We develop long-endurance drones, and our flight crews lose much of each test day to changing batteries. We need a large quadcopter on tall landing legs that flies on a hydrogen fuel cell, as an open test aircraft on which to gather hours.

1. Ten a year, built in our own workshop. This is a premium product: flying time and safe handling come before price, but ten a year won't repay costly tooling.
2. One hour of hover without payload on one filling of our stock cylinder: 3 L, 300 bar, 126 mm across, 340 mm long, plus a neck 30 mm across and 18 mm long, threaded M18 × 1.5.
3. A fuel cell of the 1 kW class. Hover draws at most 960 W at a nominal 37 V.
4. Take-off mass of 8 kg.
5. Full thrust of at least 1.5 times the weight.
6. If the hydrogen stops, at least two minutes of hover power to land on.
7. With rotors turning it stays within a 1.7 m square. Parked, it goes under an 800 mm shelf.
8. It survives a straight landing at 3 g on level ground.
9. Outdoor use in dry weather.
10. The crew can read the state of the power unit on the aircraft, without a computer.
11. A propeller of the wrong hand, or one put on upside down, must not fit.
12. On the ground, the motors can be parted by hand from every source of power.
13. The power unit comes off as one assembly, and the cylinder comes off without dismantling the frame.
14. We have machining, sheet work, welding, woodworking, printing and circuit assembly, with moulders, founders and platers nearby. We buy carbon tube and rod, but don't work carbon laminate.

---

**What an hour of hover asks for**

A 3 L cylinder at 300 bar holds about 62 g of hydrogen, from which a stack makes about 1,030 Wh. At 960 W that is 64 minutes, so hover power decides the design.

My mass estimate is 9.8 kg, or 24 N a rotor. I size everything for that figure, not for the 8 kg asked.

With 660 mm propellers, the ideal power is 24^1.5 / √(2 × 1.2 × 0.342) = 130 W a rotor. At 70% propeller efficiency and 80% for motor and controller, four rotors take 930 W. Fans and avionics add 30 W, which makes 960 W.

**Propeller size and the places of the heavy things**

| Choice | Options | Decision |
|---|---|---|
| Propeller | 22 in: about 1,130 W, 55 minutes. 30 in with 189 mm between discs: sweeps 951 + 762 = 1,713 mm | 26 in: sweeps 849 + 660 = 1,509 mm |
| Cylinder | Under the frame, above the stack: raises the arms by at least 126 mm and lengthens the legs | On a tray above the frame |
| Stack | Lying flat, 71 mm high: air crosses the cells along those 71 mm, so intake and fans would face frame and ground | Upright between the legs, boards in front, batteries behind |
| Cells | 40 cells at 0.6 V: 24 V, far from 37 V | 60 cells: 36 V at rated load |
| Leg | One 10 × 4 mm strip, free to sway at the foot: buckles at about 42 N | Two 10 × 2 mm strips, spread at the top |

**Four direct drives**

| Each rotor | Needed, estimated | Given |
|---|---|---|
| Hover, 2,400 rpm | 0.74 N·m | 1.0 N·m rated |
| Full thrust of 43 N, 3,200 rpm | 1.34 N·m | 1.6 N·m peak |
| Speed | 3,200 rpm | 100 rpm/V × 36 V = 3,600 rpm unloaded |
| Controller current | 17 A | 60 A |

There is no gearbox to weigh or wear. Two shielded 6901 bearings carry each shaft. The shoulder and the spacer between them are both 6 mm ±0.02, so the shaft screw doesn't clamp through the balls.

Two dowels drive each propeller. They stand 22 mm apart for one hand and 25 mm for the other, and can enter the hub only from underneath. They stand 10 mm proud, so the nut finds no thread while a wrong propeller rests on their tips. Disc springs press the wooden hub with 980 N, and still with 560 N if it shrinks by 0.3 mm.

**A stack with room above hover**

The active field is 64 × 144 mm, or 92 cm². At 0.35 A/cm² it gives 32.3 A, and 60 × 0.6 V × 32.3 A is about 1,160 W. Hover uses 83% of that.

The plates are bought in coated titanium foil at 11.3 g. Graphite ones of about 24 g would add 61 × 12.7 g = 0.77 kg.

At its rating the stack sheds 60 × 32.3 × (1.254 − 0.6) = 1,270 W. Three 92 mm fans draw about 200 m³/h through it, which warms the air by about 19 K.

Four M3 rods with disc springs press the cells with 4 × 1,114 N. The lower end plate slides 3 mm each way in its mounting slots, to take up scatter and settling.

Two 18.5 V, 3.25 Ah packs in series cover climbs and landing. They hold 120 Wh when full and settle a little under half full in hover. The usable 42 Wh then gives 42 / 960 × 60 = 2.6 minutes.

**Arms, legs and cylinder seat**

Each arm is a carbon tube, 25 mm outside and 23 mm inside. At full thrust its root clamp sees 43 N × 469 mm = 20 N·m. With a section modulus of 435 mm³ that is 46 MPa.

At 3 g a leg takes 72 N, 36 N a strip. Between clamp and spacer, 233 mm apart, a strip buckles at about 84 N.

On its four corner posts alone, the tray would let the cylinder bounce at roughly 20 to 45 Hz, and the rotors turn at 40 Hz in hover. Two trestles therefore lead the load straight to the deck. The frequency they give is still to be measured, and must lie clear of the rotors' 40 to 53 Hz. The tray's tail is bent up as a fork that locates the cylinder's neck.

**Making ten a year**

| Pieces | Material | Process | What it asks of the shape |
|---|---|---|---|
| Centre and motor plates | 6061-T6 | Laser | Flat outlines; windows cost little |
| Leg strips, tray | 6061-T6 | Laser, brake | Shallow bends or a wide radius |
| Carriers | 5052-H32 | Laser, brake | One thickness, 2 mm bend radius |
| Tube clamps, stack end plates | 6061-T6 | Milling | Pocket corners of cutter radius |
| Motor bases and bells | 6061-T6 | Turning, milling | Fits cut in one chucking |
| Motor shafts | Stainless 303 | Turning | Steps along one axis |
| Propellers | Maple | Routing | Open upper and lower faces |
| Trestles, saddles, shroud | PA12 | Powder printing | No tooling |
| Collectors | Copper, gilt | Laser | Flat sheet |
| Feet | Acetal | Laser | Flat, replaceable |

Cells, motor sets, controllers, fans, valves, regulator and avionics are bought.

**Leads and hydrogen**

Phase wires run inside the arms and turn up at their open ends. Stack and battery meet through ideal diodes on the power board. A plug in the bus lead, under the frame, parts all four drives from both.

Hydrogen at 0.6 bar runs in 6 mm hose from regulator to supply valve, stack and purge valve. Both valves shut without power. Purged gas leaves into the fans' draught, away from the boards. The purge hose passes over its valve and stays at least 65 mm above the floor. Looped beneath the valve it would hang to about 30 mm, where a stone could tear it and let hydrogen out under live boards.

**Building and servicing it**

1. Controllers and distribution board go on the bottom plate. Arms and clamps follow, then the top plate.
2. The stack is built upward on its sleeved rods and tested for leaks, then gets shroud, fans, carriers and boards.
3. The power unit hangs from four M4 screws, reached through 9 mm holes in the top plate while the cylinder is off.
4. Legs, motors, avionics, tray and batteries follow, then propellers and cylinder.

To remove the cylinder, close the regulator's hand valve, disconnect its hose and sensor lead, open two straps and lift it from the fork.

**Against the brief**

| Target | Verdict |
|---|---|
| Ten a year, premium | No moulds or dies for the made pieces; not costed. Safe handling is missed while the battery leads hang low, as told below |
| One hour | To be tested: 64 minutes estimated, 61 with the 50 W charger running |
| 1 kW class; hover at 960 W, 37 V | Stack 1,160 W by calculation; hover is on the limit, to be tested. With the charger running it is 960 + 50 = 1,010 W: missed, so when the charger may run must be settled before release |
| 8 kg | Missed: about 9.8 kg. Even without its 0.8 kg of batteries it would weigh 9 kg, so I must ask before release: can you accept 9.8 kg? |
| Thrust 1.5 times weight | To be tested: 43 / 24 = 1.8 estimated |
| Two minutes' reserve | To be tested: 2.6 estimated |
| 1.7 m square, 800 mm high | Met: 1,509 mm and 687 mm |
| 3 g landing | To be tested; by calculation the leg strips buckle at just over twice the load |
| Outdoors, dry | To be tested; the boards are open, so no rain |
| Readable state | Met: 16 × 2 display in front |
| Propeller fitting | Met by dowel spacing, and by openings on top that are too small for a dowel |
| Parting the motors | Met: bus plug |
| Removal of power unit and cylinder | Met: with the cylinder off, four screws and the leads and hose; for the cylinder, two straps and the regulator's connections |

Weak spots I accept:

- Aluminium plates weigh more than carbon laminate would.
- The hour has little margin.
- A 3 g landing with an outward skid, at a friction of 0.5, puts 36 N × 468 mm on a leg. That is about 260 MPa at the bolt holes, around yield, so the strips may bend and need replacing.
- Full thrust exceeds the motors' continuous rating and is for short climbs.

One I don't accept: in the model that follows, the live battery leads hang to little more than 30 mm above the floor, where a stone could tear them and strike sparks beneath the hydrogen hose, so landing sites must be level and clear. Before release the leads must be clipped up no lower than the purge valve, on paths and with fixing points that are still to be worked out.

design.py (build123d, millimetres) builds the pieces and their assembly, and ends with product, the parts list, where each made piece names the folder of its shop programs. Its other words: bodies: what moves as one, the first standing still; joins: how the copies of a body hold; joints: a tree, each at 0 in the pose drawn; cables: drawn only; order: each copy with the way it comes from, and how far; show: about six seconds of the product at work; yearly: how many are made in a year; spec: the ratings, loads, sizes and flows of such a product; drives: what moves each axis; balances: it walks, flies, swims or balances; tolerances: datums, sizes and fits that matter, by piece. Part 1 of 3:

FILE: design.py
"""Hydrogen fuel cell quadcopter: an X frame on four strip legs, a 3 L cylinder above it and a 1 kW stack below."""

from math import asin, atan2, cos, degrees, hypot, pi, radians, sin, tan

from build123d import *


# Holes for screws
M3_CLEAR, M4_CLEAR = 3.4, 4.5
CLINCH_HOLE = {3: 4.2, 4: 5.4}
STANDOFF_HOLE = 4.2
SHEET, BEND_R = 1.5, 2
EDGE_BREAK, SMALL_HOLE = 0.3, 12  # brushed on to plates, legs and carriers, all round but for holes under that size

# Arms
ARM_Z, MOTOR_R = 485, 600
ARM_ANGLES, HANDS = (225, 135, 45, 315), (1, -1, 1, -1)
TUBE_D, TUBE_BORE, TUBE_FROM, TUBE_LENGTH = 25, 23, 65, 580
CLAMP_T, CLAMP_H, CLAMP_PITCH, CLAMP_POST, CLAMP_RING, CLAMP_GAP, CLAMP_FILLET = 6, 19, 34, 8, 32, 1, 2
ROOT_CLAMPS, ROOT_WINDOW, RAIL_T, RAIL_H = (76, 128), (36, 30), 2, 9
ROOT_R, ROOT_SPAN = sum(ROOT_CLAMPS) / 2, ROOT_CLAMPS[1] - ROOT_CLAMPS[0]
MOUNT_SPAN, CLAMP_TAP = 66, 7
PIN_D, PIN_SEAT, PEG_L, PEG_HOLE = 3, 2.99, 8, 3.1  # pegs in the clamps enter cross holes in the tubes, and clock arms, legs and motors

PLATE_D = 280
BOTTOM_Z, TOP_Z = ARM_Z - CLAMP_H - SHEET, ARM_Z + CLAMP_H
DECK_Z = TOP_Z + SHEET
SPOKE_W, WINDOW_R = 52, 4
INNER_WINDOW, OUTER_WINDOW = (40, 84), (106, 128)
CENTRE_HOLE, ACCESS_HOLE = 44, 9
HANGER_X, HANGER_OUT, HANGER_HOLE = 36, 13, 4.8
GROMMET_AT, REAR_GROMMET, GROMMET_HOLE, GROMMET_WALL = (48, 113), (55, 110), 20, 2
FLOOR_WINDOW = (70, 128)  # beside the left and right controllers

# Legs: heights above the floor
LEG_R, STRIP_W, STRIP_T, STRIP_BEND_R = 325, 10, 2, 6
STRIP_TOP, STRIP_KNEE, STRIP_ANKLE, STRIP_END = 509, 452, 84, 39
SPACER_Z, SPACER_LAND, SPACER_L, SPACER_D, SPACER_WALL = 228, 28, 16, 6, 1
FOOT_T, FOOT_L, FOOT_HOLES, FOOT_R = 4, 76, (46, 69), 3

# Motor: heights above its plate
MOUNT_T, MOUNT_L, MOUNT_W, MOUNT_HOLE = 2.5, 82, 48, 20
WIRE_NOTCH, MOUNT_VENT, MOUNT_VENTS_X = (16, 7), (12, 20), 23
MOTOR_Z = CLAMP_H + MOUNT_T
MOTOR_PCD = 36
BEARING_BORE, BEARING_D, BEARING_W = 12, 24, 6  # 6901-2Z
BEARING_Z, BEARING_GAP, SHOULDER_D, SEAT_D = 3, 6, 21.5, BEARING_D - 0.01
GAP_BAND = 0.02  # plus or minus, on both the shoulder and the spacer between the bearings, so that the shaft's screw doesn't clamp through the balls
BASE_D, BASE_HUB, BASE_RIM, BASE_SPOKE, BASE_FLOOR = 62, 28, 57, 8, 6
BASE_H = BEARING_Z + 2 * BEARING_W + BEARING_GAP
STATOR_D, STATOR_BORE, STATOR_Z, STATOR_H, SLOTS, MAGNETS = 88, 60, 7, 8, 36, 42
RING_D, RING_BORE, RING_Z, RING_H, AIR_GAP, BOND = 96, 93, 2, 18, 0.5, 0.04
BELL_SEAT, BELL_LIP, BELL_SPIGOT = RING_Z + RING_H, 1.5, 2.5
BELL_UNDER, BELL_CONE, BELL_TOP, BELL_HUB = 25, 28, 33, 36
BELL_WINDOWS, BELL_SPOKE, BELL_WINDOW = 6, 6, (20, 43)
POCKET_R = 3.2
PILOT_D, PRESS, COLLAR_D, JOURNAL_D = 10, 0.03, 15.5, BEARING_BORE - 0.01
STUD_D, STUD_PITCH, STUD_TOP, RELIEF_D, RELIEF_W = 8, 1.25, 66, 6.2, 3
KEEPER_D, KEEPER_T, KEEPER_TAP, SHAFT_HOLLOW = 15, 1.2, 9, 36
PIN_L, PIN_PROUD = 16, 10  # the nut finds no thread until the propeller is down on its dowels
PIN_PITCH, PIN_TURN = {1: 22, -1: 25}, {1: 0, -1: 60}  # each hand of propeller has its own pair of holes in the bell
CHAMFER = 0.5

# Propeller, 26 x 9.2 inch: radius, trailing and leading edge across, their heights underneath, edge land, crown
HUB_D, HUB_H = 44, 20
HUB_PIN_HOLE, HUB_PIN_DEEP, HUB_VENT = 3.2, 11, 2.5  # the dowels enter from below only
BUSH_D, BUSH_L, HUB_BORE = 13, 18, 13.1
BLADE = [(13, -16, 16, 0.3, 0.3, 19.2, 0.1), (18, -16, 16, 0.4, 0.6, 18.7, 0.2), (24, -16.5, 16, 0.5, 2.8, 15.8, 0.8), (32, -18, 17, 0.7, 8.2, 9, 2), (43, -22, 20, 0.9, 13.2, 3.8, 3.4),
         (60, -27, 23, 1.2, 15.8, 1.6, 4.2), (85, -31, 25, 1.6, 16.2, 1.3, 4.4), (120, -33, 25, 2.2, 16.2, 1.2, 4.3), (160, -32, 24, 3.4, 15.8, 1.2, 4),
         (205, -29, 22, 5.6, 15, 1.2, 3.6), (250, -25, 18, 7.6, 14, 1.2, 3), (285, -21, 15, 9, 13.6, 1.2, 2.4), (308, -18, 11, 9.8, 13.2, 1.2, 1.8),
         (322, -14, 6, 10.5, 12.8, 1.2, 1.3), (330, -9, -1, 11.1, 12, 1.2, 0.5)]
AIRFOIL = ((0, 0), (0.06, 0.45), (0.17, 0.84), (0.34, 1), (0.6, 0.8), (0.82, 0.42), (1, 0))  # share of the chord from the leading edge, share of the crown
BLADE_ANGLES = (-37, 46, -48, 40)
WASHER_D, WASHER_T, WASHER_BORE = 23, 2, 8.2
PROP_SPRING = (15, 8.2, 1.8)  # two disc springs, 2.4 high when free: 980 N, and 560 N when the hub has dried by 0.3
PELLET_D, PELLET_L, PELLET_HOLE, PELLET_Z = 3, 4.5, 2.9, 4.5  # nylon, longer than the nut's wall is thick, so that it stands into the stud's thread and drags on it
NUT_D, NUT_H, NUT_SKIRT, NUT_TIP, NUT_TAP, TOMMY_D, TOMMY_Z = 16, 23, 10, 7, 11.5, 3, 19
SPOT_D, SPOT_FLATS = 5, 9.6  # spot faces at both mouths of the cross hole, so that its drill starts and ends square

# Cylinder and its tray
TANK_D, TANK_Z, TANK_DOME, TANK_FRONT = 126, 623, 55, -225
TANK_L, TANK_WALL, NECK_D, NECK_L, NECK_THREAD = 340, 5.5, 30, 18, 18  # M18 x 1.5 neck
POST_D, POST_H, POST_AT, POST_TAP = 7, 44, (85, 40), 8
TRAY_L, TRAY_W, TRAY_T, TONGUE_W = 184, 94, 3, 60
TRAY_SLOT, TRAY_SLOTS_X, TRAY_BAR, TRAY_WINDOW = (52, 24), 55, 3, (48, 62)  # lightening
TRAY_Z = DECK_Z + POST_H
SADDLES_Y, SADDLE_L, SADDLE_SCREWS, SADDLE_PILOT = (-80, 36), 34, (24, 12.5), 2.4  # both on the barrel, one on each side of the centre of mass
TRESTLE_Y, TRESTLE_FEET, TRESTLE_LEG, TRESTLE_TOP, TRESTLE_T, TRESTLE_HEEL, TRESTLE_TIE = 58, 32, 10, 14, 8, 9, 3
FORK_W, FORK_HORN, FORK_BEND_R, FORK_WINDOW = 44, 8, 9, (24, 26)
SPOOL_D, SPOOL_L, SPOOL_FLANGE, SPOOL_RIM, SPOOL_PLAY = 34, 19, 42, 2.5, 0.4
NECK_END = TANK_FRONT + TANK_L + NECK_L
FORK_Y = NECK_END - SPOOL_L / 2
PAD_T, PAD_ARC, STRAP_W, STRAP_T = 1, 52, 16, 1

# Avionics: place on the deck, and size
MAST_AT, MAST_D, MAST_L = (-118, -12), 5, 146
SOCKET_D, SOCKET_T, SOCKET_BOSS, SOCKET_H, SOCKET_PITCH, SOCKET_BORE = 26, 3, 9, 17, 18, 5.1
ANTENNA_D, ANTENNA_H = 72, 16
PILOT_AT, PILOT_SIZE, SENSOR_SIZE, DAMPER_T = (10, -113), (48, 34, 22), (36, 32, 36), 3
RADIO_AT, RADIO_SIZE = (-107, -47), (34, 30, 30)
MODULE_AT, MODULE_SIZE = (-37, -109), (38, 26, 20)
RECEIVER_AT, RECEIVER_SIZE = (108, -45), (32, 22, 10)
ESC_R, ESC_SIZE, ESC_PITCH = 97, (66, 38, 19), 54

CELLS, CELL_W, CELL_L, CELL_BODY, CELL_T, MEMBRANE_T = 60, 70, 176, 150, 3.5, 0.3
FOIL, AIR_PITCH, FIN_CREST, BRIDGE_T, PORT_BOSS = 0.05, 3, 0.8, 0.3, (11, 15)
GAS_RUNS, GAS_PITCH, GAS_W, GAS_DEEP, GAS_L, GAS_HEADER = 26, 2.5, 1.5, 0.45, 144, 3.6
AIR_DEEP, PROBE_D = CELL_T - GAS_DEEP - FOIL, 1.5
GROOVE_OFF, GROOVE_W, GROOVE_DEEP, BEAD_W = 0.7, 1.6, 0.4, 1.3  # the bead is 0.55 high when free
FEED_Y, FEED_D, TUNNEL_D, TUNNEL_Z = 73.4, 2, 1.5, 1.6
PORT_Y, PORT_D, ROD_X, ROD_HOLE, ROD_L, SLEEVE_D, SLEEVE_L = 81, 6, 11, 4.2, 290, 4, 244
ROD_SPRING = (12, 4.2, 9.1)  # seven nested pairs of disc springs at each end of a rod, 11.2 high when free
GUIDE_D, GUIDE_T, GUIDE_L = 8, 1, 12
END_W, END_L, END_T, END_LAND, END_BODY, END_WALL, END_RIB = 71, 188, 24, 9, 149, 2, 3
END_FLOOR, END_NOTCH, END_NOTCH_R, ELBOW_H = 1.5, 17, 6.5, 21
END_SCREW_X, END_SCREW_Z, SHROUD_SCREW_Y, END_TAP = 8, 4.5, 88, 8
INSULATOR_T, OVERHANG, COLLECTOR_T, SEAL_HOLE, SEAL_CORD = 1.5, 3, 0.3, 10.8, 2.2
TAB_W, TAB_OUT, TAB_HOLE_X, TAB_TURN = 16, 21, 49, 60
BLOCK_H, BLOCK_FLANGE, BLOCK_BOLTS, BLOCK_BOLT_Z, INSERT_HOLE = 8, 4, 12.5, 9, (5, 8)
STACK_X, STACK_Y, STACK_Z, STACK_PLAY = -6, 16, 114, 6  # the lower end plate slides in slots, for the scatter of the pressed height and for its set
SLIDE_D, SLIDE_SLOT, WAVE_T = 4, 4.2, 0.5
SLIDE_WASHER = (8, 4.3, WAVE_T)  # BS 4463 crinkle washer M4, of strip 0.28 thick and 0.8 high when free: it presses lightly, and never goes solid under the shoulder screw
PACK_Z = STACK_Z + END_T + INSULATOR_T + COLLECTOR_T
PACK_H = CELLS * (CELL_T + MEMBRANE_T) + CELL_T
STACK_H = PACK_H + 2 * (PACK_Z - STACK_Z)
STACK_MID, STACK_TOP = STACK_Z + STACK_H / 2, STACK_Z + STACK_H
SHROUD_W, SHROUD_DEEP, SHROUD_WALL, SHROUD_FACE, EAR = END_BODY, 20, 1.2, 2, (14, 20)
FAN, FAN_T, FAN_BORE, FAN_HOLES, FAN_PITCH, FAN_BOSS, FAN_PILOT = 92, 25, 88, 82.5, 95, (10, 9), 2.8  # 92 mm fan
BUTTON_D, BUTTON_AT, LUG_T, LUG_W = 12, (-88, -74, 346), 4, 22

# Carriers: x across, y the height above the floor
CARRIER_X, CARRIER_FOOT, HEAD_X, HEAD_Y, FLANGE_W = (-54, 42), 58, 82, 440, 21
CARRIER_OUT, REAR_OUT = END_L / 2 - STACK_Y, END_L / 2 + STACK_Y
REAR_REACH, FLANGE_VENT = REAR_OUT + SHEET - CARRIER_OUT - HANGER_OUT, (30, 14)  # the rear carrier's upper flange turns inward, under a controller's air window
RELAY_AT, RELAY_SIZE = (71, 283), (26, 44, 26)
CONVERTER_AT, CONVERTER_SIZE, CONVERTER_OFF = (28, 359), (34, 42, 20), 8  # its screws lie beside the stack, where a key reaches them
VALVES_AT, VALVE_SIZE, COIL_D, COIL_H = ((-7, 425), (-7, 68)), (30, 12, 16), 15, 20
CLIP_AT, CLIP_REACH, CLIP_BORE, CLIP_W, CLIP_T = (34, 228), 13, 14, 9, 1  # takes the weight of the hanging plugs off the solder joints
UNIT_PITCH = 18  # two M3 in the back of valves, relay, converter and charger
BATTERY, BATTERY_PAD, SHELF_Y, SHELF_W, BATTERY_X, BELTS_Y = (43, 140, 35), 5, 95, 43, -6, (152, 214)
CHARGER_Y, CHARGER_SIZE = 300, (60, 40, 16)

# Boards: middle on the carrier, size, and the pitch of their holes
BOARD_T, BOARD_HOLE, BOARD_R, BOARD_LIFT = 1.6, 3.2, 3, 10
POWER_AT, POWER_SIZE, POWER_HOLES = (-11, 303), (78, 64), (70, 56)
CONTROL_AT, CONTROL_SIZE, CONTROL_HOLES = (-11, 217), (78, 104), (70, 96)
DISPLAY_AT, DISPLAY_SIZE, DISPLAY_LIFT, DISPLAY_GAP = (-16, 134), (96, 46), 25, 4
LCD_SIZE, LCD_HOLES, LCD_HOLE, BEZEL, GLASS = (80, 36), (75, 31), 2.7, (71, 26, 7), (65, 17)  # 1602 module
BUS_SIZE, BUS_HOLES, BUS_LIFT = (72, 72), (60, 60), 8
# Where the leads meet each board
POWER_PLUGS = {"stack": (31, 15), "battery": (31, -4), "bus": (-10, 23), "ground": (-33, -10), "converter": (-24, 26), "sense": (-33, 8), "charger": (-33, -2), "inlet": (34, -20)}
CONTROL_PLUGS = {"12 V": (23, 45), "supply valve": (10, 45), "sense": (-13, 45), "relay": (33, 28), "pressure": (33, -12), "thermistor": (33, -27), "display": (16, -46),
                 "purge valve": (-6, -46), "fan 3": (-33, 32), "fan 2": (-33, 21), "fan 1": (-33, 10), "start": (-33, -8), "link": (-33, -24)}
DISPLAY_PLUG, LEAD_HOLES = (21, -16), (4.4, 3)
BUS_PLUGS, BUS_PADS = {"plus": (11, -11), "minus": (-11, -11), "module": (0, 12)}, (29, 7)

# Plugs that hang in the leads: upper end, diameter, length
MAIN_PLUG, RETURN_PLUG = ((61, -114, 178), 11, 36), ((49, -114, 172), 11, 30)
BUS_PLUG, BUS_RETURN = ((55, -116, 412), *MAIN_PLUG[1:]), ((-46, -115, 440), *RETURN_PLUG[1:])
SPLICE = ((42, -114, 210), 15, 22)  # joins the returns, so that each plug takes one lead
TIE_RISE, TIE_W, TIE_T, LOOSE_LEAD = 3, 2.5, 0.8, 4  # the tie lies this far above the foot of the main plug
FUSE_D, FUSE_L, FUSE_RISE, FUSE_BACK = 13, 44, 19, 11  # in the link between the packs
PHASE_PLUG, PHASE_PLUG_R, PHASE_PITCH, PHASE_DROP = (26, 13, 6), 624, 3.2, 3  # in the mouth of each arm
CHARGE_SOCKET, CHARGE_PIN = ((108, -112, 143), 10, 28), ((80, -116, 92), 6, 12)

UP = (Align.CENTER, Align.CENTER, Align.MIN)
DOWN = (Align.CENTER, Align.CENTER, Align.MAX)
SIDES = (-1, 1)


def corners(x, y, about=(0, 0)):
    """Four places, x and y to each side of a middle."""
    return [(about[0] + i * x, about[1] + k * y) for i in SIDES for k in SIDES]


def polar(r, angle, side=0):
    """The place r out along that angle, and side to the left of it."""
    c, s = cos(radians(angle)), sin(radians(angle))
    return (r * c - side * s, r * s + side * c)


CLAMP_BOLTS = [polar(r, a, s * CLAMP_PITCH / 2) for a in ARM_ANGLES for r in ROOT_CLAMPS for s in SIDES]
HANGER_BOLTS = corners(HANGER_X, CARRIER_OUT + HANGER_OUT)
ESC_ANGLES = [a - 45 for a in ARM_ANGLES]
ESC_BOLTS = [polar(ESC_R + s * ESC_PITCH / 2, a) for a in ESC_ANGLES for s in SIDES]
BUS_BOLTS = corners(BUS_HOLES[0] / 2, BUS_HOLES[1] / 2)
MAST_BOLTS = [(MAST_AT[0], MAST_AT[1] + s * SOCKET_PITCH / 2) for s in SIDES]
SADDLES = [(0, y) for y in SADDLES_Y]
SADDLE_BOLTS = [p for at in SADDLES for p in corners(*SADDLE_SCREWS, at)]
TRESTLES, TRESTLE_BOLTS = [(0, s * TRESTLE_Y) for s in SIDES], corners(TRESTLE_FEET, TRESTLE_Y)
MOUNT_BOLTS = corners(MOUNT_SPAN / 2, CLAMP_PITCH / 2)
MOTOR_BOLTS = [polar(MOTOR_PCD / 2, a) for a in (45, 135, 225, 315)]
PIN_HOLES = [polar(s * PIN_PITCH[hand] / 2, PIN_TURN[hand]) for hand in PIN_PITCH for s in SIDES]
ROD_HOLES = corners(ROD_X, PORT_Y)
PORTS = [(0, s * PORT_Y) for s in SIDES]
END_REACH = STACK_H / 2 - END_T + END_SCREW_Z
LOW_BOLTS, HIGH_BOLTS = ([(STACK_X + s * END_SCREW_X, STACK_MID + k * END_REACH) for s in SIDES] for k in SIDES)
LOW_EARS, HIGH_EARS = ([(k * END_REACH, s * SHROUD_SCREW_Y) for s in SIDES] for k in SIDES)
CHARGER_BOLTS = [(-BATTERY_X + s * UNIT_PITCH / 2, CHARGER_Y) for s in SIDES]
FANS = [(k * FAN_PITCH, 0) for k in (-1, 0, 1)]
FAN_BOLTS = [p for at in FANS for p in corners(FAN_HOLES / 2, FAN_HOLES / 2, at)]
BOARD_BOLTS = [p for at, (w, h) in ((POWER_AT, POWER_HOLES), (CONTROL_AT, CONTROL_HOLES)) for p in corners(w / 2, h / 2, at)]
DISPLAY_BOLTS = corners(LCD_HOLES[0] / 2, LCD_HOLES[1] / 2, DISPLAY_AT)
UNIT_BOLTS = [(x + s * UNIT_PITCH / 2, y) for x, y in VALVES_AT for s in SIDES] + [(x, y + s * UNIT_PITCH / 2) for x, y in (RELAY_AT, (CONVERTER_AT[0] + CONVERTER_OFF, CONVERTER_AT[1])) for s in SIDES]
WEB_TOP, WEB_FOOT = BOTTOM_Z - SHEET - BEND_R, SHELF_Y + BEND_R


# ---------------------------------------------------------------- frame

def sectors(radii, spokes, width, corner):
    """Windows between two radii, parted by spokes."""
    with BuildSketch() as windows:
        Circle(radii[1])
        Circle(radii[0], mode=Mode.SUBTRACT)
        for angle in spokes:
            Rectangle(2 * radii[1], width, rotation=angle, align=(Align.MIN, Align.CENTER), mode=Mode.SUBTRACT)
        fillet(windows.vertices(), corner)
    return windows.sketch


def cut_edges(sheet, thickness):
    """Where the two faces of a flat or bent sheet meet its outline and its windows."""
    faces = [f for f in sheet.faces() if f.area > thickness * f.outer_wire().length or all(abs(e.length - thickness) > 0.001 for e in f.edges())]
    edges = [e for f in faces for w in (f.outer_wire(), *(w for w in f.inner_wires() if w.length > pi * SMALL_HOLE)) for e in w.edges()]
    return [e for e in edges if edges.count(e) == 1]


def centre_plate(outline):
    with BuildPart() as plate:
        extrude(outline, amount=SHEET, dir=(0, 0, 1))
        chamfer(cut_edges(plate, SHEET), EDGE_BREAK)
    return plate.part


def top_outline():
    inner = sectors(INNER_WINDOW, ARM_ANGLES, SPOKE_W, WINDOW_R)
    outer = sectors(OUTER_WINDOW, ARM_ANGLES, SPOKE_W, WINDOW_R)
    with BuildSketch() as outline:
        Circle(PLATE_D / 2)
        add(inner, mode=Mode.SUBTRACT)
        add([f for f in outer.faces() if f.center().X + f.center().Y > 0], mode=Mode.SUBTRACT)  # the other two sectors carry the avionics
        Circle(CENTRE_HOLE / 2, mode=Mode.SUBTRACT)
        with PolarLocations(ROOT_R, 4, ARM_ANGLES[2]):  # lightening
            RectangleRounded(*ROOT_WINDOW, WINDOW_R, mode=Mode.SUBTRACT)
        with Locations(*CLAMP_BOLTS, *corners(*POST_AT), *TRESTLE_BOLTS):
            Circle(M3_CLEAR / 2, mode=Mode.SUBTRACT)
        with Locations(*HANGER_BOLTS, *BUS_BOLTS):
            Circle(ACCESS_HOLE / 2, mode=Mode.SUBTRACT)
        with Locations(*MAST_BOLTS):
            Circle(CLINCH_HOLE[3] / 2, mode=Mode.SUBTRACT)
    return outline.sketch


def make_top_plate():
    return centre_plate(top_outline())


def bottom_outline():
    with BuildSketch() as sides:
        add([f for f in sectors(FLOOR_WINDOW, ARM_ANGLES, SPOKE_W, WINDOW_R).faces() if abs(f.center().Y) < 1])
        Rectangle(PLATE_D, ESC_SIZE[1], mode=Mode.SUBTRACT)
        fillet([v for v in sides.vertices() if abs(abs(v.Y) - ESC_SIZE[1] / 2) < 0.01], WINDOW_R)
    with BuildSketch() as outline:
        Circle(PLATE_D / 2)
        add([f for f in sides.faces() if f.center().X < 0 or f.center().Y > 0], mode=Mode.SUBTRACT)  # the fourth corner carries the receiver
        Circle(CENTRE_HOLE / 2 + 10, mode=Mode.SUBTRACT)
        with PolarLocations(ROOT_R, 4, ARM_ANGLES[2]):  # lightening
            RectangleRounded(*ROOT_WINDOW, WINDOW_R, mode=Mode.SUBTRACT)
        with PolarLocations(ESC_R, 4):  # cooling air for the controllers
            RectangleRounded(ESC_PITCH - 14, ESC_SIZE[1] - 10, WINDOW_R, mode=Mode.SUBTRACT)
        with Locations(*[(s * x, k * y) for k, (x, y) in zip(SIDES, (GROMMET_AT, REAR_GROMMET)) for s in SIDES]):
            Circle(GROMMET_HOLE / 2, mode=Mode.SUBTRACT)
        with Locations(*CLAMP_BOLTS, *ESC_BOLTS):
            Circle(M3_CLEAR / 2, mode=Mode.SUBTRACT)
        with Locations(*HANGER_BOLTS):
            Circle(HANGER_HOLE / 2, mode=Mode.SUBTRACT)
        with Locations(*BUS_BOLTS):
            Circle(STANDOFF_HOLE / 2, mode=Mode.SUBTRACT)
    return outline.sketch


def make_bottom_plate():
    return centre_plate(bottom_outline())


def clamp_outline():
    with BuildSketch() as outline:
        Circle(CLAMP_RING / 2)
        with GridLocations(CLAMP_PITCH, 0, 2, 1):
            Rectangle(CLAMP_POST, 2 * CLAMP_H)
        fillet([v for v in outline.vertices() if abs(hypot(v.X, v.Y) - CLAMP_RING / 2) < 0.01], CLAMP_FILLET)
        Circle(TUBE_D / 2, mode=Mode.SUBTRACT)
        split(bisect_by=Plane.ZX.offset(CLAMP_GAP / 2))
    return outline.sketch


CLAMP_ENDS = [((0, s * CLAMP_PITCH / 2, z), (0, 0, way)) for z, way in ((CLAMP_H, 1), (CLAMP_GAP / 2, -1)) for s in SIDES]


def clamp(tapped):
    """Half of a split clamp for 25 mm tube, which runs along x."""
    outline = clamp_outline()
    with BuildPart() as half:
        with BuildSketch(Plane.YZ):
            add(outline)
        extrude(amount=CLAMP_T / 2, both=True)
        with Locations(*[Plane(at, z_dir=way) for at, way in CLAMP_ENDS]):
            if tapped:
                Hole(2.5 / 2)
                Hole(3 / 2, CLAMP_TAP)
            else:
                Hole(M3_CLEAR / 2)
        with Locations((0, 0, CLAMP_H)):
            Hole(PIN_SEAT / 2)
    return half.part


def make_clamp_half():
    """The same half serves the legs and the underside of the motor mounts. All clamp bolts take 0.5 N m more than their locking drags, which the tube bears."""
    return clamp(False)


def make_mount_clamp():
    """Tapped from both ends: for the motor plate above, and for the plain half below."""
    return clamp(True)


def root_hollow():
    return RectangleRounded(ROOT_SPAN - CLAMP_T, CLAMP_PITCH + CLAMP_POST - 2 * RAIL_T, POCKET_R)


def make_root_clamp():
    """Two half rings tied by rails bear the arm's 21 N m by their shape. The slit stays open, so the bolts set the grip; the peg is in the inner ring, where the tube isn't bent"""
    outline, hollow = clamp_outline(), root_hollow()
    with BuildPart() as half:
        with BuildSketch(Plane.YZ):
            add(outline)
        extrude(amount=(ROOT_SPAN + CLAMP_T) / 2, both=True)
        with Locations((0, 0, RAIL_H)):
            Box(ROOT_SPAN - CLAMP_T, CLAMP_PITCH + CLAMP_POST, CLAMP_H, align=UP, mode=Mode.SUBTRACT)
        extrude(hollow, amount=RAIL_H, dir=(0, 0, 1), mode=Mode.SUBTRACT)
        with Locations((0, 0, CLAMP_H)):
            with GridLocations(ROOT_SPAN, CLAMP_PITCH, 2, 2):
                Hole(M3_CLEAR / 2)
            with Locations((-ROOT_SPAN / 2, 0)):
                Hole(PIN_SEAT / 2)
    return half.part


def make_arm_tube():
    """Along x from the middle of the craft. Upright holes for the pegs of root and motor mount, a level one for those of the leg"""
    with BuildPart() as arm:
        with BuildSketch(Plane.YZ.offset(TUBE_FROM)):
            Circle(TUBE_D / 2)
            Circle(TUBE_BORE / 2, mode=Mode.SUBTRACT)
        extrude(amount=TUBE_LENGTH)
        for r, turn in ((ROOT_CLAMPS[0], 0), (LEG_R, 90), (MOTOR_R - MOUNT_SPAN / 2, 0)):
            with Locations((r, 0)):
                Cylinder(PEG_HOLE / 2, 2 * TUBE_D, rotation=(turn, 0, 0), mode=Mode.SUBTRACT)
    return arm.part


STRIP_LINE = [(CLAMP_H, STRIP_TOP), (CLAMP_H, STRIP_KNEE), (SPACER_L / 2, SPACER_Z + SPACER_LAND / 2), (SPACER_L / 2, SPACER_Z - SPACER_LAND / 2), (FOOT_T / 2, STRIP_ANKLE), (FOOT_T / 2, STRIP_END)]
STRIP_HOLES = (ARM_Z + CLAMP_PITCH / 2, ARM_Z - CLAMP_PITCH / 2, SPACER_Z, *FOOT_HOLES)


def make_leg_strip():
    """One side of a leg; it lies flat at the clamp, the spacer and the foot."""
    with BuildPart() as strip:
        with BuildSketch(Plane.YZ):
            with BuildLine():
                FilletPolyline(*[(y + STRIP_T / 2, z) for y, z in STRIP_LINE], radius=STRIP_BEND_R + STRIP_T / 2)
                offset(amount=STRIP_T / 2, side=Side.BOTH, kind=Kind.ARC)
            make_face()
            with Locations((0, STRIP_END)):
                Rectangle(4 * CLAMP_H, STRIP_TOP - STRIP_END, align=(Align.CENTER, Align.MIN), mode=Mode.INTERSECT)
        extrude(amount=STRIP_W / 2, both=True)
        ends = strip.edges().filter_by(Axis.Y).group_by(Axis.Z)
        fillet(ends[0] + ends[-1], FOOT_R)
        chamfer(cut_edges(strip, STRIP_T), EDGE_BREAK)
        with BuildSketch(Plane.XZ):
            with Locations(*[(0, z) for z in STRIP_HOLES]):
                Circle(M3_CLEAR / 2)
        extrude(amount=-2 * CLAMP_H, mode=Mode.SUBTRACT)
    return strip.part


def tube(d, bore, length):
    with BuildPart() as piece:
        with BuildSketch():
            Circle(d / 2)
            Circle(bore / 2, mode=Mode.SUBTRACT)
        extrude(amount=length)
    return piece.part


def make_leg_spacer():
    return tube(SPACER_D, SPACER_D - 2 * SPACER_WALL, SPACER_L)


def make_foot():
    with BuildPart() as foot:
        with BuildSketch():
            RectangleRounded(STRIP_W, FOOT_L, FOOT_R, align=(Align.CENTER, Align.MIN))
            with Locations(*[(0, y) for y in FOOT_HOLES]):
                Circle(M3_CLEAR / 2, mode=Mode.SUBTRACT)
        extrude(amount=FOOT_T)
    return foot.part


# ---------------------------------------------------------------- rotor drive

def make_motor_plate():
    with BuildPart() as plate:
        with BuildSketch() as outline:
            Rectangle(MOUNT_L, MOUNT_W)
            with Locations((MOUNT_L / 2, 0)):
                Rectangle(2 * WIRE_NOTCH[1], WIRE_NOTCH[0], mode=Mode.SUBTRACT)
            fillet(outline.vertices(), 3)
            Circle(MOUNT_HOLE / 2, mode=Mode.SUBTRACT)
            with GridLocations(2 * MOUNT_VENTS_X, 0, 2, 1):  # cooling air
                RectangleRounded(*MOUNT_VENT, WINDOW_R, mode=Mode.SUBTRACT)
            with GridLocations(0, MOUNT_W, 1, 2):  # the waist lies under the motor
                SlotOverall(MOUNT_SPAN - 16, 12, mode=Mode.SUBTRACT)
            with Locations(*MOTOR_BOLTS):
                Circle(M4_CLEAR / 2, mode=Mode.SUBTRACT)
            with Locations(*MOUNT_BOLTS):
                Circle(M3_CLEAR / 2, mode=Mode.SUBTRACT)
        extrude(amount=MOUNT_T)
    return plate.part


# Turned outlines, as radius and height
STATOR_TOP, SHOULDER_Z = STATOR_Z + STATOR_H, (BEARING_Z + BEARING_W, BASE_H - BEARING_W)
STATOR_SEAT, BELL_FIT, SHAFT_SEAT = (STATOR_BORE - BOND) / 2, (RING_BORE - BOND) / 2, (PILOT_D + PRESS) / 2
BASE_SKIN = [(STATOR_SEAT, 0), (STATOR_SEAT, STATOR_Z - 2), (BASE_D / 2, STATOR_Z - 1), (BASE_D / 2, STATOR_Z), (STATOR_SEAT, STATOR_Z), (STATOR_SEAT, STATOR_TOP - CHAMFER), (STATOR_SEAT - CHAMFER, STATOR_TOP), (BASE_HUB / 2, STATOR_TOP), (BASE_HUB / 2, BASE_H)]
BASE_BORE = [(SEAT_D / 2 + CHAMFER, BASE_H), (SEAT_D / 2, BASE_H - CHAMFER), (SEAT_D / 2, SHOULDER_Z[1]), (SHOULDER_D / 2, SHOULDER_Z[1]),
             (SHOULDER_D / 2, SHOULDER_Z[0]), (SEAT_D / 2, SHOULDER_Z[0]), (SEAT_D / 2, CHAMFER), (SEAT_D / 2 + CHAMFER, 0)]
BELL_FOOT = BELL_SEAT - BELL_SPIGOT
BELL_SKIN = [(BELL_FIT - CHAMFER, BELL_FOOT), (BELL_FIT, BELL_FOOT + CHAMFER), (BELL_FIT, BELL_SEAT), (RING_D / 2, BELL_SEAT), (RING_D / 2, BELL_SEAT + BELL_LIP),
             (STATOR_D / 2, BELL_SEAT + BELL_LIP), (BELL_HUB / 2, BELL_CONE), (BELL_HUB / 2, BELL_TOP)]
BELL_HOLLOW = [(PILOT_D / 2, BELL_TOP), (PILOT_D / 2, BELL_UNDER + CHAMFER), (PILOT_D / 2 + CHAMFER, BELL_UNDER), (BELL_HUB / 2, BELL_UNDER), (STATOR_D / 2 - 1, BELL_SEAT - 1), (STATOR_D / 2 + CHAMFER, BELL_FOOT)]
PROP_TOP = BELL_TOP + HUB_H
NUT_Z = PROP_TOP + WASHER_T + PROP_SPRING[2]
PILOT_TOP, PILOT_R = PROP_TOP - 1, PILOT_D / 2 - 0.01
SHAFT_JOURNAL = [(JOURNAL_D / 2 - CHAMFER, BEARING_Z + 0.3), (JOURNAL_D / 2, BEARING_Z + 0.3 + CHAMFER), (JOURNAL_D / 2, BASE_H), (COLLAR_D / 2, BASE_H)]
SHAFT_NOSE = [(COLLAR_D / 2, BELL_UNDER), (SHAFT_SEAT, BELL_UNDER), (SHAFT_SEAT, BELL_TOP - 1), (PILOT_R, BELL_TOP), (PILOT_R, PILOT_TOP - CHAMFER), (PILOT_R - CHAMFER, PILOT_TOP),
              (RELIEF_D / 2, PILOT_TOP), (RELIEF_D / 2, PILOT_TOP + RELIEF_W), (STUD_D / 2, PILOT_TOP + RELIEF_W), (STUD_D / 2, STUD_TOP - 1), (STUD_D / 2 - 1, STUD_TOP)]
WASHER_SKIN = [(WASHER_D / 2, 0), (WASHER_D / 2, WASHER_T - 1), (WASHER_D / 2 - 1, WASHER_T)]
SOCKET_SKIN = [(SOCKET_D / 2, 0), (SOCKET_D / 2, SOCKET_T), (SOCKET_BOSS / 2 + 1, SOCKET_T), (SOCKET_BOSS / 2 - CHAMFER, SOCKET_H)]
NUT_ARC = 24


def half_section(*points):
    """A closed outline of radii and heights, to be revolved about z."""
    with BuildSketch(Plane.XZ) as section:
        with BuildLine():
            Polyline(*points, close=True)
        make_face()
    return section.sketch


def base_windows():
    return sectors((BASE_HUB / 2 + 0.5, BASE_RIM / 2 - 0.5), (45, 135, 225, 315), BASE_SPOKE, POCKET_R)


def make_motor_base():
    """Carries the stator on its rim and both bearings in its hub"""
    section, windows = half_section(*BASE_SKIN, *BASE_BORE), base_windows()
    with BuildPart() as base:
        revolve(section, Axis.Z)
        with BuildSketch(Plane.XY.offset(BASE_FLOOR)):
            Circle(BASE_RIM / 2)
            Circle(BASE_HUB / 2, mode=Mode.SUBTRACT)
        extrude(amount=STATOR_TOP, mode=Mode.SUBTRACT)
        extrude(windows, amount=BASE_FLOOR, dir=(0, 0, 1), mode=Mode.SUBTRACT)
        with Locations(*[(x, y, BASE_FLOOR) for x, y in MOTOR_BOLTS]):
            Hole(4 / 2, BASE_FLOOR)
    return base.part


def bell_windows():
    return sectors(BELL_WINDOW, [k * 360 / BELL_WINDOWS for k in range(BELL_WINDOWS)], BELL_SPOKE, POCKET_R)


def make_motor_bell():
    section, windows = half_section(*BELL_SKIN, *BELL_HOLLOW), bell_windows()
    with BuildPart() as bell:
        revolve(section, Axis.Z)
        extrude(windows, amount=BELL_TOP, dir=(0, 0, 1), mode=Mode.SUBTRACT)
        with Locations(*[(x, y, BELL_TOP) for x, y in PIN_HOLES]):
            Hole(PIN_SEAT / 2)
    return bell.part


def make_motor_shaft():
    """A sliding journal for two 6901 bearings, whose inner rings the screw clamps; a press seat for the bell, the propeller's pilot and an M8 stud"""
    section = half_section((0, SHAFT_JOURNAL[0][1]), *SHAFT_JOURNAL, *SHAFT_NOSE, (0, STUD_TOP))
    with BuildPart() as shaft:
        revolve(section, Axis.Z)
        with Locations(Plane((0, 0, SHAFT_JOURNAL[0][1]), z_dir=(0, 0, -1))):
            Hole(5 / 2, KEEPER_TAP)
            Hole(4.2 / 2, SHAFT_HOLLOW)
    return shaft.part


def make_bearing_spacer():
    """Lies between the inner rings"""
    return tube(KEEPER_D, BEARING_BORE + 0.2, BEARING_GAP)


def make_hub_bush():
    """Reamed to centre the propeller on the pilot; shorter than the hub, so that the springs bear on the wood"""
    return tube(BUSH_D, PILOT_D, BUSH_L)


def make_prop_washer():
    section = half_section((WASHER_BORE / 2, 0), *WASHER_SKIN, (WASHER_BORE / 2, WASHER_T))
    with BuildPart() as washer:
        revolve(section, Axis.Z)
    return washer.part


def make_spinner_nut():
    with BuildPart() as nut:
        with BuildSketch(Plane.XZ):
            with BuildLine():
                Polyline((NUT_TIP / 2, NUT_H), (0, NUT_H), (0, 0), (NUT_D / 2, 0), (NUT_D / 2, NUT_SKIRT))
                RadiusArc((NUT_D / 2, NUT_SKIRT), (NUT_TIP / 2, NUT_H), -NUT_ARC)
            make_face()
        revolve(axis=Axis.Z)
        with Locations(Plane(z_dir=(0, 0, -1), origin=(0, 0, 0))):
            Hole(STUD_D / 2, NUT_TAP)
            Hole(6.8 / 2, NUT_TAP + 2)
        with Locations((0, 0, TOMMY_Z)):
            Cylinder(TOMMY_D / 2, NUT_D, rotation=(90, 0, 0), mode=Mode.SUBTRACT)
        with Locations(*[Plane((0, s * SPOT_FLATS / 2, TOMMY_Z), z_dir=(0, s, 0)) for s in SIDES]):
            Cylinder(SPOT_D / 2, NUT_D / 2, align=UP, mode=Mode.SUBTRACT)
        with Locations((0, 0, PELLET_Z)):
            Cylinder(PELLET_HOLE / 2, NUT_D, rotation=(-90, 0, 0), align=UP, mode=Mode.SUBTRACT)
    return nut.part


def make_locking_pellet():
    """Along z from the stud's axis. It is pressed in flush with the nut's outside, and the stud forms its thread in the tip; that thread is plain, like all others"""
    with BuildPart() as pellet:
        with Locations((0, 0, NUT_D / 2)):
            Cylinder(PELLET_D / 2, PELLET_L, align=DOWN)
        Cylinder(STUD_D / 2, 2 * PELLET_D, rotation=(90, 0, 0), mode=Mode.SUBTRACT)
    return pellet.part


def faired(rows, count=40):
    """Rows on curves that pass through the given ones without overshoot, closer together toward root and tip."""
    rates = [[(v - u) / (b[0] - a[0]) for u, v in zip(a, b)] for a, b in zip(rows, rows[1:])]
    slopes = [rates[0], *([2 * p * q / (p + q) if p * q > 0 else 0 for p, q in zip(a, b)] for a, b in zip(rates, rates[1:])), rates[-1]]
    out = []
    for i in range(count + 1):
        share = i / count
        r = rows[0][0] + (rows[-1][0] - rows[0][0]) * (0.3 * share + 0.7 * share * share * (3 - 2 * share))
        k = max(j for j in range(len(rows) - 1) if rows[j][0] <= r)
        h = rows[k + 1][0] - rows[k][0]
        t = (r - rows[k][0]) / h
        out.append([(1 + 2 * t) * (1 - t) ** 2 * a + t * (1 - t) ** 2 * h * p + t * t * (3 - 2 * t) * b + t * t * (t - 1) * h * q for a, b, p, q in zip(rows[k], rows[k + 1], slopes[k], slopes[k + 1])])
    return out


def propeller(hand):
    """Two flat-bottomed blades on a round hub. Hand 1 lifts when it turns anticlockwise, seen from above.
    With its bush glued in it is balanced on a mandrel to 5 g mm, by sanding the heavy blade before the last coat of varnish."""
    with BuildPart() as blade:
        for r, trail, lead, z_trail, z_lead, land, crown in faired(BLADE):
            back = [(hand * (lead + u * (trail - lead)), z_lead + u * (z_trail - z_lead) + land + k * crown) for u, k in AIRFOIL]
            with BuildSketch(Plane.YZ.offset(r)):
                with BuildLine():
                    Spline(*back)
                    Polyline(back[-1], (hand * trail, z_trail), (hand * lead, z_lead), back[0])
                make_face()
        loft()
    with BuildPart() as prop:
        Cylinder(HUB_D / 2, HUB_H, align=UP)
        with PolarLocations(0, 2):
            add(blade.part)
        with Locations((0, 0, HUB_H)):
            Hole(HUB_BORE / 2)
        with GridLocations(PIN_PITCH[hand], 0, 2, 1):
            Cylinder(HUB_PIN_HOLE / 2, HUB_PIN_DEEP, align=UP, mode=Mode.SUBTRACT)
            Cylinder(HUB_VENT / 2, HUB_H, align=UP, mode=Mode.SUBTRACT)
    return prop.part


def make_propeller_ccw():
    return propeller(1)


def make_propeller_cw():
    return propeller(-1)


def make_stator():
    with BuildPart() as stator:
        with BuildSketch(Plane.XY.offset(STATOR_Z)):
            Circle(STATOR_D / 2)
            with PolarLocations(STATOR_D / 2, SLOTS, 180 / SLOTS):
                Rectangle(21, 2, mode=Mode.SUBTRACT)
            Circle(STATOR_BORE / 2, mode=Mode.SUBTRACT)
        extrude(amount=STATOR_H)
        with PolarLocations(38, SLOTS):
            with Locations((0, 0, STATOR_Z + STATOR_H / 2)):
                Box(8.5, 4.8, STATOR_H + 4)
    return stator.part


def make_magnet_ring():
    with BuildPart() as ring:
        with BuildSketch(Plane.XY.offset(RING_Z)):
            Circle(RING_D / 2)
            Circle(RING_BORE / 2, mode=Mode.SUBTRACT)
        extrude(amount=RING_H)
        with PolarLocations(STATOR_D / 2 + AIR_GAP, MAGNETS):
            with Locations((0, 0, STATOR_Z + STATOR_H / 2)):
                Box(2.2, 5, STATOR_H + 2, align=(Align.MIN, Align.CENTER, Align.CENTER))
    return ring.part


# ---------------------------------------------------------------- cylinder, tray and mast

FORK_FOOT, FORK_AXIS = FORK_Y - TRAY_T / 2 - FORK_BEND_R, TANK_Z - TRAY_Z


def tray_floor():
    front, rear = SADDLES_Y[0] - SADDLE_L / 2, SADDLES_Y[1] + SADDLE_L / 2
    with BuildSketch() as floor:
        Rectangle(TRAY_L, TRAY_W)
        with Locations((0, front)):
            Rectangle(TONGUE_W, rear - front + 4, align=(Align.CENTER, Align.MIN))
        Rectangle(FORK_W, FORK_FOOT, align=(Align.CENTER, Align.MIN))
        fillet([v for v in floor.vertices() if v.Y < FORK_FOOT - 1], 3)
        with GridLocations(2 * TRAY_SLOTS_X, TRAY_SLOT[1] + TRAY_BAR, 2, 3):
            RectangleRounded(*TRAY_SLOT, WINDOW_R, mode=Mode.SUBTRACT)
        with Locations((0, -TRAY_W / 2 + TRAY_WINDOW[1] / 2)):
            RectangleRounded(*TRAY_WINDOW, WINDOW_R, mode=Mode.SUBTRACT)
        with Locations(*SADDLES):
            RectangleRounded(2 * SADDLE_SCREWS[0] - 14, 2 * SADDLE_SCREWS[1], WINDOW_R, mode=Mode.SUBTRACT)
        with Locations(*corners(*POST_AT), *SADDLE_BOLTS, *TRESTLES):
            Circle(M3_CLEAR / 2, mode=Mode.SUBTRACT)
    return floor.sketch


def tray_fork():
    """The upright, with y measured from the tray's underside."""
    slot = SPOOL_D + SPOOL_PLAY
    with BuildSketch() as fork:
        with Locations((0, FORK_BEND_R + TRAY_T)):
            Rectangle(FORK_W, FORK_AXIS + FORK_HORN - FORK_BEND_R - TRAY_T, align=(Align.CENTER, Align.MIN))
        with Locations((0, FORK_AXIS + slot / 2)):
            SlotCenterToCenter(slot, slot, rotation=90, mode=Mode.SUBTRACT)
        fillet(fork.vertices().group_by(Axis.Y)[-1], 2)
        with Locations((0, FORK_AXIS - slot / 2 - 6 - FORK_WINDOW[1] / 2)):
            RectangleRounded(*FORK_WINDOW, 2 * WINDOW_R, mode=Mode.SUBTRACT)
    return fork.sketch


def make_tray():
    """Its tail is bent up behind the cylinder as a fork for the neck, which sets the cylinder's place and keeps it from sliding"""
    floor, fork = tray_floor(), tray_fork()
    with BuildPart() as tray:
        extrude(floor, amount=TRAY_T, dir=(0, 0, 1))
        with BuildSketch(Plane.YZ):
            with Locations((FORK_FOOT, FORK_BEND_R + TRAY_T)):
                Circle(FORK_BEND_R + TRAY_T)
                Circle(FORK_BEND_R, mode=Mode.SUBTRACT)
                Rectangle(20, 20, align=(Align.MIN, Align.MAX), mode=Mode.INTERSECT)
        extrude(amount=FORK_W / 2, both=True)
        with BuildSketch(Plane.XZ.offset(-FORK_Y)):
            add(fork)
        extrude(amount=TRAY_T / 2, both=True)
    return tray.part


def make_neck_spool():
    """Shut in between the cylinder's shoulder and the regulator; its groove drops into the fork"""
    bore, half, groove = (NECK_D + SPOOL_PLAY) / 2, SPOOL_L / 2, (TRAY_T + SPOOL_PLAY) / 2
    flank = [(SPOOL_D / 2, groove), (SPOOL_FLANGE / 2 - 1, groove), (SPOOL_FLANGE / 2, groove + 1), (SPOOL_FLANGE / 2, groove + SPOOL_RIM), (SPOOL_D / 2, groove + SPOOL_RIM), (SPOOL_D / 2, half), (bore, half)]
    section = half_section(*flank, *[(r, -z) for r, z in flank[::-1]])
    with BuildPart() as spool:
        revolve(section, Axis.Z)
    return spool.part

def make_trestle():
    """Leads a saddle's load straight down to the deck beside two root clamps, so that the cylinder has no mode in the rotors' range"""
    outer, inner = TRESTLE_FEET + TRESTLE_LEG / 2, TRESTLE_FEET - TRESTLE_LEG / 2
    with BuildPart() as trestle:
        with BuildSketch(Plane.XZ) as frame:
            with BuildLine():
                Polyline((-outer, 0), (outer, 0), (outer, TRESTLE_HEEL), (TRESTLE_TOP / 2, POST_H), (-TRESTLE_TOP / 2, POST_H), (-outer, TRESTLE_HEEL), close=True)
            make_face()
            Polygon((-inner, TRESTLE_TIE), (inner, TRESTLE_TIE), (inner, TRESTLE_HEEL), (0, POST_H - TRESTLE_HEEL + 2), (-inner, TRESTLE_HEEL), align=None, mode=Mode.SUBTRACT)
            fillet(frame.face().inner_wires()[0].vertices(), 3)
        extrude(amount=TRESTLE_T / 2, both=True)
        with Locations(Plane.XY.offset(POST_H), *[Plane((s * TRESTLE_FEET, 0, 0), z_dir=(0, 0, -1)) for s in SIDES]):
            Hole(SADDLE_PILOT / 2, TRESTLE_HEEL)
    return trestle.part


def make_tray_post():
    with BuildPart() as post:
        Cylinder(POST_D / 2, POST_H, align=UP)
        with Locations(Plane.XY.offset(POST_H), Plane((0, 0, 0), z_dir=(0, 0, -1))):
            Hole(3 / 2, POST_TAP)
            Hole(2.5 / 2, POST_TAP + 1.5)
    return post.part


SADDLE_RISE = TANK_Z - TRAY_Z - TRAY_T


def make_saddle():
    """A cradle for the cylinder, with a tunnel for its strap"""
    with BuildPart() as saddle:
        with BuildSketch(Plane.XZ):
            Rectangle(TONGUE_W, 11, align=(Align.CENTER, Align.MIN))
            with Locations((0, SADDLE_RISE)):
                Circle(TANK_D / 2 + PAD_T, mode=Mode.SUBTRACT)
        extrude(amount=SADDLE_L / 2, both=True)
        Box(TONGUE_W, STRAP_W + 1, STRAP_T + 0.5, align=UP, mode=Mode.SUBTRACT)
        with Locations(*corners(*SADDLE_SCREWS)):
            Cylinder(SADDLE_PILOT / 2, 12, align=UP, mode=Mode.SUBTRACT)
    return saddle.part


def make_saddle_pad():
    """Rubber between saddle and cylinder"""
    with BuildPart() as pad:
        with BuildSketch(Plane.YZ):
            with Locations((0, -TANK_D / 2)):
                Rectangle(SADDLE_L, PAD_T, align=(Align.CENTER, Align.MAX))
        revolve(axis=Axis.Y, revolution_arc=PAD_ARC)
    return pad.part


def make_cylinder_strap():
    """Round the cylinder, and through the saddle's tunnel."""
    x, z, r = TONGUE_W / 2, STRAP_T + 0.5 - SADDLE_RISE, TANK_D / 2
    touch = polar(r, degrees(atan2(z, x)) + 90 - degrees(asin(r / hypot(x, z))))
    with BuildPart() as strap:
        with BuildSketch(Plane.XZ) as inside:
            with BuildLine():
                Polyline((-touch[0], touch[1]), (-x, z), (x, z), touch)
                ThreePointArc(touch, (0, r), (-touch[0], touch[1]))
            hollow = make_face()
            offset(amount=STRAP_T)
            add(hollow, mode=Mode.SUBTRACT)
        extrude(amount=STRAP_W / 2, both=True)
    return strap.part


def make_cylinder():
    """Along z from its blind end."""
    r, back = TANK_D / 2, TANK_L - TANK_DOME
    with BuildPart() as vessel:
        with BuildSketch(Plane.XZ):
            for wall, mode in ((0, Mode.ADD), (TANK_WALL, Mode.SUBTRACT)):
                with Locations((0, TANK_DOME), (0, back)):
                    Ellipse(r - wall, TANK_DOME - wall, mode=mode)
                with Locations((0, TANK_L / 2)):
                    Rectangle(2 * (r - wall), back - TANK_DOME, mode=mode)
            with Locations((0, TANK_L - 10)):
                Rectangle(NECK_D, NECK_L + 10, align=(Align.CENTER, Align.MIN))
            with Locations((0, -3)):
                Rectangle(22, 10, align=(Align.CENTER, Align.MIN))
            split(bisect_by=Plane.YZ)
        revolve(axis=Axis.Z)
        with Locations((0, 0, TANK_L + NECK_L)):
            Hole(NECK_THREAD / 2, NECK_L + 12)
        with Locations((0, 0, -3)):
            Cylinder(6, 7, align=UP, mode=Mode.SUBTRACT)
    return vessel.part


def make_regulator():
    """Two stages on the neck, with hand valve, transducer, fill port, burst disc and outlet"""
    with BuildPart() as unit:
        Cylinder(NECK_THREAD / 2, 16, align=DOWN)
        with BuildSketch():
            RectangleRounded(35, 35, 6)
        extrude(amount=38)
        Cylinder(16, 80, align=UP)
        Cylinder(11, 92, align=UP)
        for d, length, z, turn in ((20, 48, 20, (0, 90, 0)), (8, 38, 20, (0, -90, 0)), (13, 26, 20, (90, 0, 0)), (12, 30, 62, (-90, 0, 0))):
            with Locations((0, 0, z)):
                Cylinder(d / 2, length, rotation=turn, align=UP)
    return unit.part


def make_mast_socket():
    section = half_section((SOCKET_BORE / 2, 0), *SOCKET_SKIN, (SOCKET_BORE / 2, SOCKET_H))
    with BuildPart() as socket:
        revolve(section, Axis.Z)
        with Locations(*[(0, s * SOCKET_PITCH / 2, SOCKET_T) for s in SIDES]):
            Hole(M3_CLEAR / 2)
    return socket.part


def make_antenna():
    r = ANTENNA_D / 2
    with BuildPart() as disc:
        with BuildSketch(Plane.XZ):
            with BuildLine():
                Polyline((0, ANTENNA_H), (0, 0), (r - 6, 0))
                ThreePointArc((r - 6, 0), (r, 5), (r - 4, 10))
                Spline((r - 4, 10), (0, ANTENNA_H), tangents=((-1, 0.45), (-1, 0)))
            make_face()
        revolve(axis=Axis.Z)
        with GridLocations(0, SOCKET_PITCH, 1, 2):
            Cylinder(3 / 2, 7, align=UP, mode=Mode.SUBTRACT)
    return disc.part


def case(size, corner=2, taps=()):
    """A bought unit's box, with M3 holes in its back."""
    with BuildPart() as unit:
        with BuildSketch():
            RectangleRounded(size[0], size[1], corner)
        extrude(amount=size[2])
        chamfer(unit.edges().group_by(Axis.Z)[-1], corner / 2)
        if taps:
            with Locations(*taps):
                Cylinder(3 / 2, 8, align=UP, mode=Mode.SUBTRACT)
    return unit.part


def make_flight_controller():
    """The sensors' case stands flush with the front, and has a lid and a status lamp."""
    body, sensors, (w, deep, high) = case(PILOT_SIZE), case(SENSOR_SIZE), SENSOR_SIZE
    with BuildPart() as unit:
        add(body)
        with Locations(((w - PILOT_SIZE[0]) / 2, (deep - PILOT_SIZE[1]) / 2)) as middle:
            add(sensors)
            with Locations((0, -deep / 2, high / 2)):
                Cylinder(2, 1, rotation=(90, 0, 0), mode=Mode.SUBTRACT)
        with BuildSketch(Plane.XY.offset(high - 4)):
            with Locations(*middle.locations):
                Rectangle(w + 1, deep + 1)
                RectangleRounded(w - 1, deep - 1, 1.5, mode=Mode.SUBTRACT)
        extrude(amount=0.6, mode=Mode.SUBTRACT)
    return unit.part


def make_damping_pad():
    with BuildPart() as pad:
        with BuildSketch():
            RectangleRounded(*PILOT_SIZE[:2], 2)
        extrude(amount=DAMPER_T)
    return pad.part


def make_radio():
    body = case(RADIO_SIZE)
    with BuildPart() as unit:
        add(body)
        with Locations((0, 0, 14)):
            Cylinder(4.5, RADIO_SIZE[0] / 2 + 20, rotation=(0, -90, 0), align=UP)
    return unit.part


ESC_TAPS = [(s * ESC_PITCH / 2, 0) for s in SIDES]
ACROSS_TAPS, UPRIGHT_TAPS = [(s * UNIT_PITCH / 2, 0) for s in SIDES], [(0, s * UNIT_PITCH / 2) for s in SIDES]
CONVERTER_TAPS = [(CONVERTER_OFF, y) for _, y in UPRIGHT_TAPS]


def finned(size, taps, count):
    body = case(size, taps=taps)
    with BuildPart() as unit:
        add(body)
        with Locations((0, 0, size[2])):
            with GridLocations(0, (size[1] - 4) / count, 1, count):
                Box(size[0], 2.4, 4, align=DOWN, mode=Mode.SUBTRACT)
    return unit.part


def grommet(hole):
    r = hole / 2
    section = half_section((r - GROMMET_WALL, -1.5), (r + 1.5, -1.5), (r + 1.5, 0), (r, 0), (r, SHEET), (r + 1.5, SHEET), (r + 1.5, SHEET + 1.5), (r - GROMMET_WALL, SHEET + 1.5))
    with BuildPart() as ring:
        revolve(section, Axis.Z)
    return ring.part


# ---------------------------------------------------------------- fuel cell stack

def cell_outline(port, tab=False):
    """The outline of the live layers. At each end a lobe with a gas port lies between two sleeved rods, which locate it by its notches."""
    with BuildSketch() as layer:
        Rectangle(CELL_W, CELL_BODY)
        Rectangle(2 * ROD_X, CELL_L)
        if tab:
            with Locations((CELL_W / 2, 0)):
                Rectangle(TAB_OUT, TAB_W, align=(Align.MIN, Align.CENTER))
        fillet(layer.vertices(), 2)
        with Locations(*ROD_HOLES):
            Circle(ROD_HOLE / 2, mode=Mode.SUBTRACT)
        with Locations(*PORTS):
            Circle(port / 2, mode=Mode.SUBTRACT)
        if tab:
            with Locations((TAB_HOLE_X, 0)):
                Circle(M4_CLEAR / 2, mode=Mode.SUBTRACT)
    return layer.sketch


GAS_FIELD = (GAS_RUNS - 1) * GAS_PITCH + GAS_W


def seal_line(width):
    """One closed band round the gas field and both ports, and a ring round each port."""
    near, far = (GROOVE_OFF + (GROOVE_W + s * width) / 2 for s in SIDES)
    with BuildSketch() as band:
        for grow, mode in ((far, Mode.ADD), (near, Mode.SUBTRACT)):
            RectangleRounded(GAS_FIELD + 2 * grow, GAS_L + 2 * grow, GAS_HEADER / 2 + grow, mode=mode)
            SlotCenterToCenter(2 * PORT_Y, PORT_D + 2 * grow, rotation=90, mode=mode)
        with Locations(*PORTS):
            Circle(PORT_D / 2 + far)
            Circle(PORT_D / 2 + near, mode=Mode.SUBTRACT)
    return band.sketch


def air_fin():
    """The section of the folded foil. Its last upper crests lie under the seal's groove."""
    rise, end = AIR_DEEP - FOIL, CELL_BODY / 2
    mitre = FOIL / 2 * tan(atan2(rise, AIR_PITCH / 2 - FIN_CREST) / 2)
    skins = []
    for side, z in zip(SIDES, (0, FOIL)):
        head, foot = FIN_CREST / 2 + side * mitre, (AIR_PITCH - FIN_CREST) / 2 + side * mitre
        fold = ((-foot, z), (-head, z + rise), (head, z + rise), (foot, z))
        skins.append([(-end, z), *[((k + 0.5) * AIR_PITCH - end + y, h) for k in range(CELL_BODY // AIR_PITCH) for y, h in fold], (end, z)])
    with BuildSketch(Plane.YZ) as section:
        Polygon(*skins[0], *skins[1][::-1], align=None)
    return section.sketch


def cell_plate(gas):
    """Two titanium foils, welded together: the upper one embossed with the hydrogen channels, the lower one folded into air channels; drawn with no draft or radii, simplified
    A PPS frame is moulded on. Its upper rim has the seal's groove, its lower rim backs the seal of the cell below, and a boss joins them at each port.
    Tunnels in the bosses feed the channels, so that the land round each port is whole."""
    outline, groove, fin = cell_outline(PORT_D), seal_line(GROOVE_W), air_fin()
    rib_w, rib_l = GAS_PITCH - GAS_W, GAS_L - 2 * GAS_HEADER
    with BuildPart() as plate:
        extrude(fin, amount=CELL_W / 2, both=True)
        with BuildSketch():
            Rectangle(CELL_W, CELL_L)
            Rectangle(GAS_FIELD, GAS_L, mode=Mode.SUBTRACT)
        extrude(amount=BRIDGE_T)
        with BuildSketch():
            with GridLocations(0, 2 * PORT_Y + PORT_BOSS[0] - PORT_BOSS[1], 1, 2):
                SlotOverall(PORT_BOSS[1], PORT_BOSS[0], rotation=90)
        extrude(amount=AIR_DEEP)
        with Locations((0, 0, AIR_DEEP)):
            Box(CELL_W, CELL_L, CELL_T - AIR_DEEP, align=UP)
        extrude(outline, amount=CELL_T, dir=(0, 0, 1), mode=Mode.INTERSECT)
        with BuildSketch(Plane.XY.offset(CELL_T)):
            RectangleRounded(GAS_FIELD, GAS_L, GAS_HEADER / 2)
            with GridLocations(GAS_PITCH, 0, GAS_RUNS - 1, 1):
                Rectangle(rib_w, rib_l, mode=Mode.SUBTRACT)
            SlotCenterToCenter(2 * FEED_Y, GAS_HEADER, rotation=90)
        extrude(amount=-GAS_DEEP, mode=Mode.SUBTRACT)
        if gas:
            with BuildSketch(Plane.XY.offset(CELL_T)):
                add(groove)
            extrude(amount=-GROOVE_DEEP, mode=Mode.SUBTRACT)
            for s in SIDES:
                with Locations((0, s * FEED_Y, CELL_T)):
                    Hole(FEED_D / 2, CELL_T - TUNNEL_Z + FEED_D / 2)
                with Locations((0, s * FEED_Y, TUNNEL_Z)):
                    Cylinder(TUNNEL_D / 2, PORT_Y - FEED_Y, rotation=(-90 * s, 0, 0), align=UP, mode=Mode.SUBTRACT)
        with BuildSketch(Plane.XY.offset(AIR_DEEP)):
            with GridLocations(GAS_PITCH, 0, GAS_RUNS - 1, 1):
                Rectangle(rib_w - 2 * FOIL, rib_l - 2 * FOIL)
        extrude(amount=GAS_DEEP, mode=Mode.SUBTRACT)
    return plate.part


def make_bipolar_plate():
    return cell_plate(True)


def make_last_plate():
    return cell_plate(False)


def make_membrane():
    """In a stiff frame, which is the stop for the silicone bead under it; round the ports the bead reaches through and seals on both plates."""
    outline, bead = cell_outline(PORT_D), seal_line(BEAD_W)
    with BuildPart() as membrane:
        extrude(outline, amount=MEMBRANE_T, dir=(0, 0, 1))
        extrude(bead, amount=GROOVE_DEEP, dir=(0, 0, -1))
    return membrane.part


def make_insulator():
    """Stands out beyond the cells, as a barrier to water; it is cut back only where the shroud's walls and ears lie."""
    with BuildPart() as sheet:
        with BuildSketch() as outline:
            Rectangle(CELL_W + 2 * OVERHANG, SHROUD_W - 2 * SHROUD_WALL - 1)
            with Locations((OVERHANG / 2, 0)):
                Rectangle(CELL_W + OVERHANG, END_L - 1)
            fillet(outline.vertices(), 1)
            with Locations(*ROD_HOLES):
                Circle(ROD_HOLE / 2, mode=Mode.SUBTRACT)
            with Locations(*PORTS):
                Circle(SEAL_HOLE / 2, mode=Mode.SUBTRACT)
        extrude(amount=INSULATOR_T)
    return sheet.part


def make_collector():
    outline = cell_outline(SEAL_HOLE, tab=True)
    with BuildPart() as sheet:
        extrude(outline, amount=COLLECTOR_T, dir=(0, 0, 1))
    return sheet.part
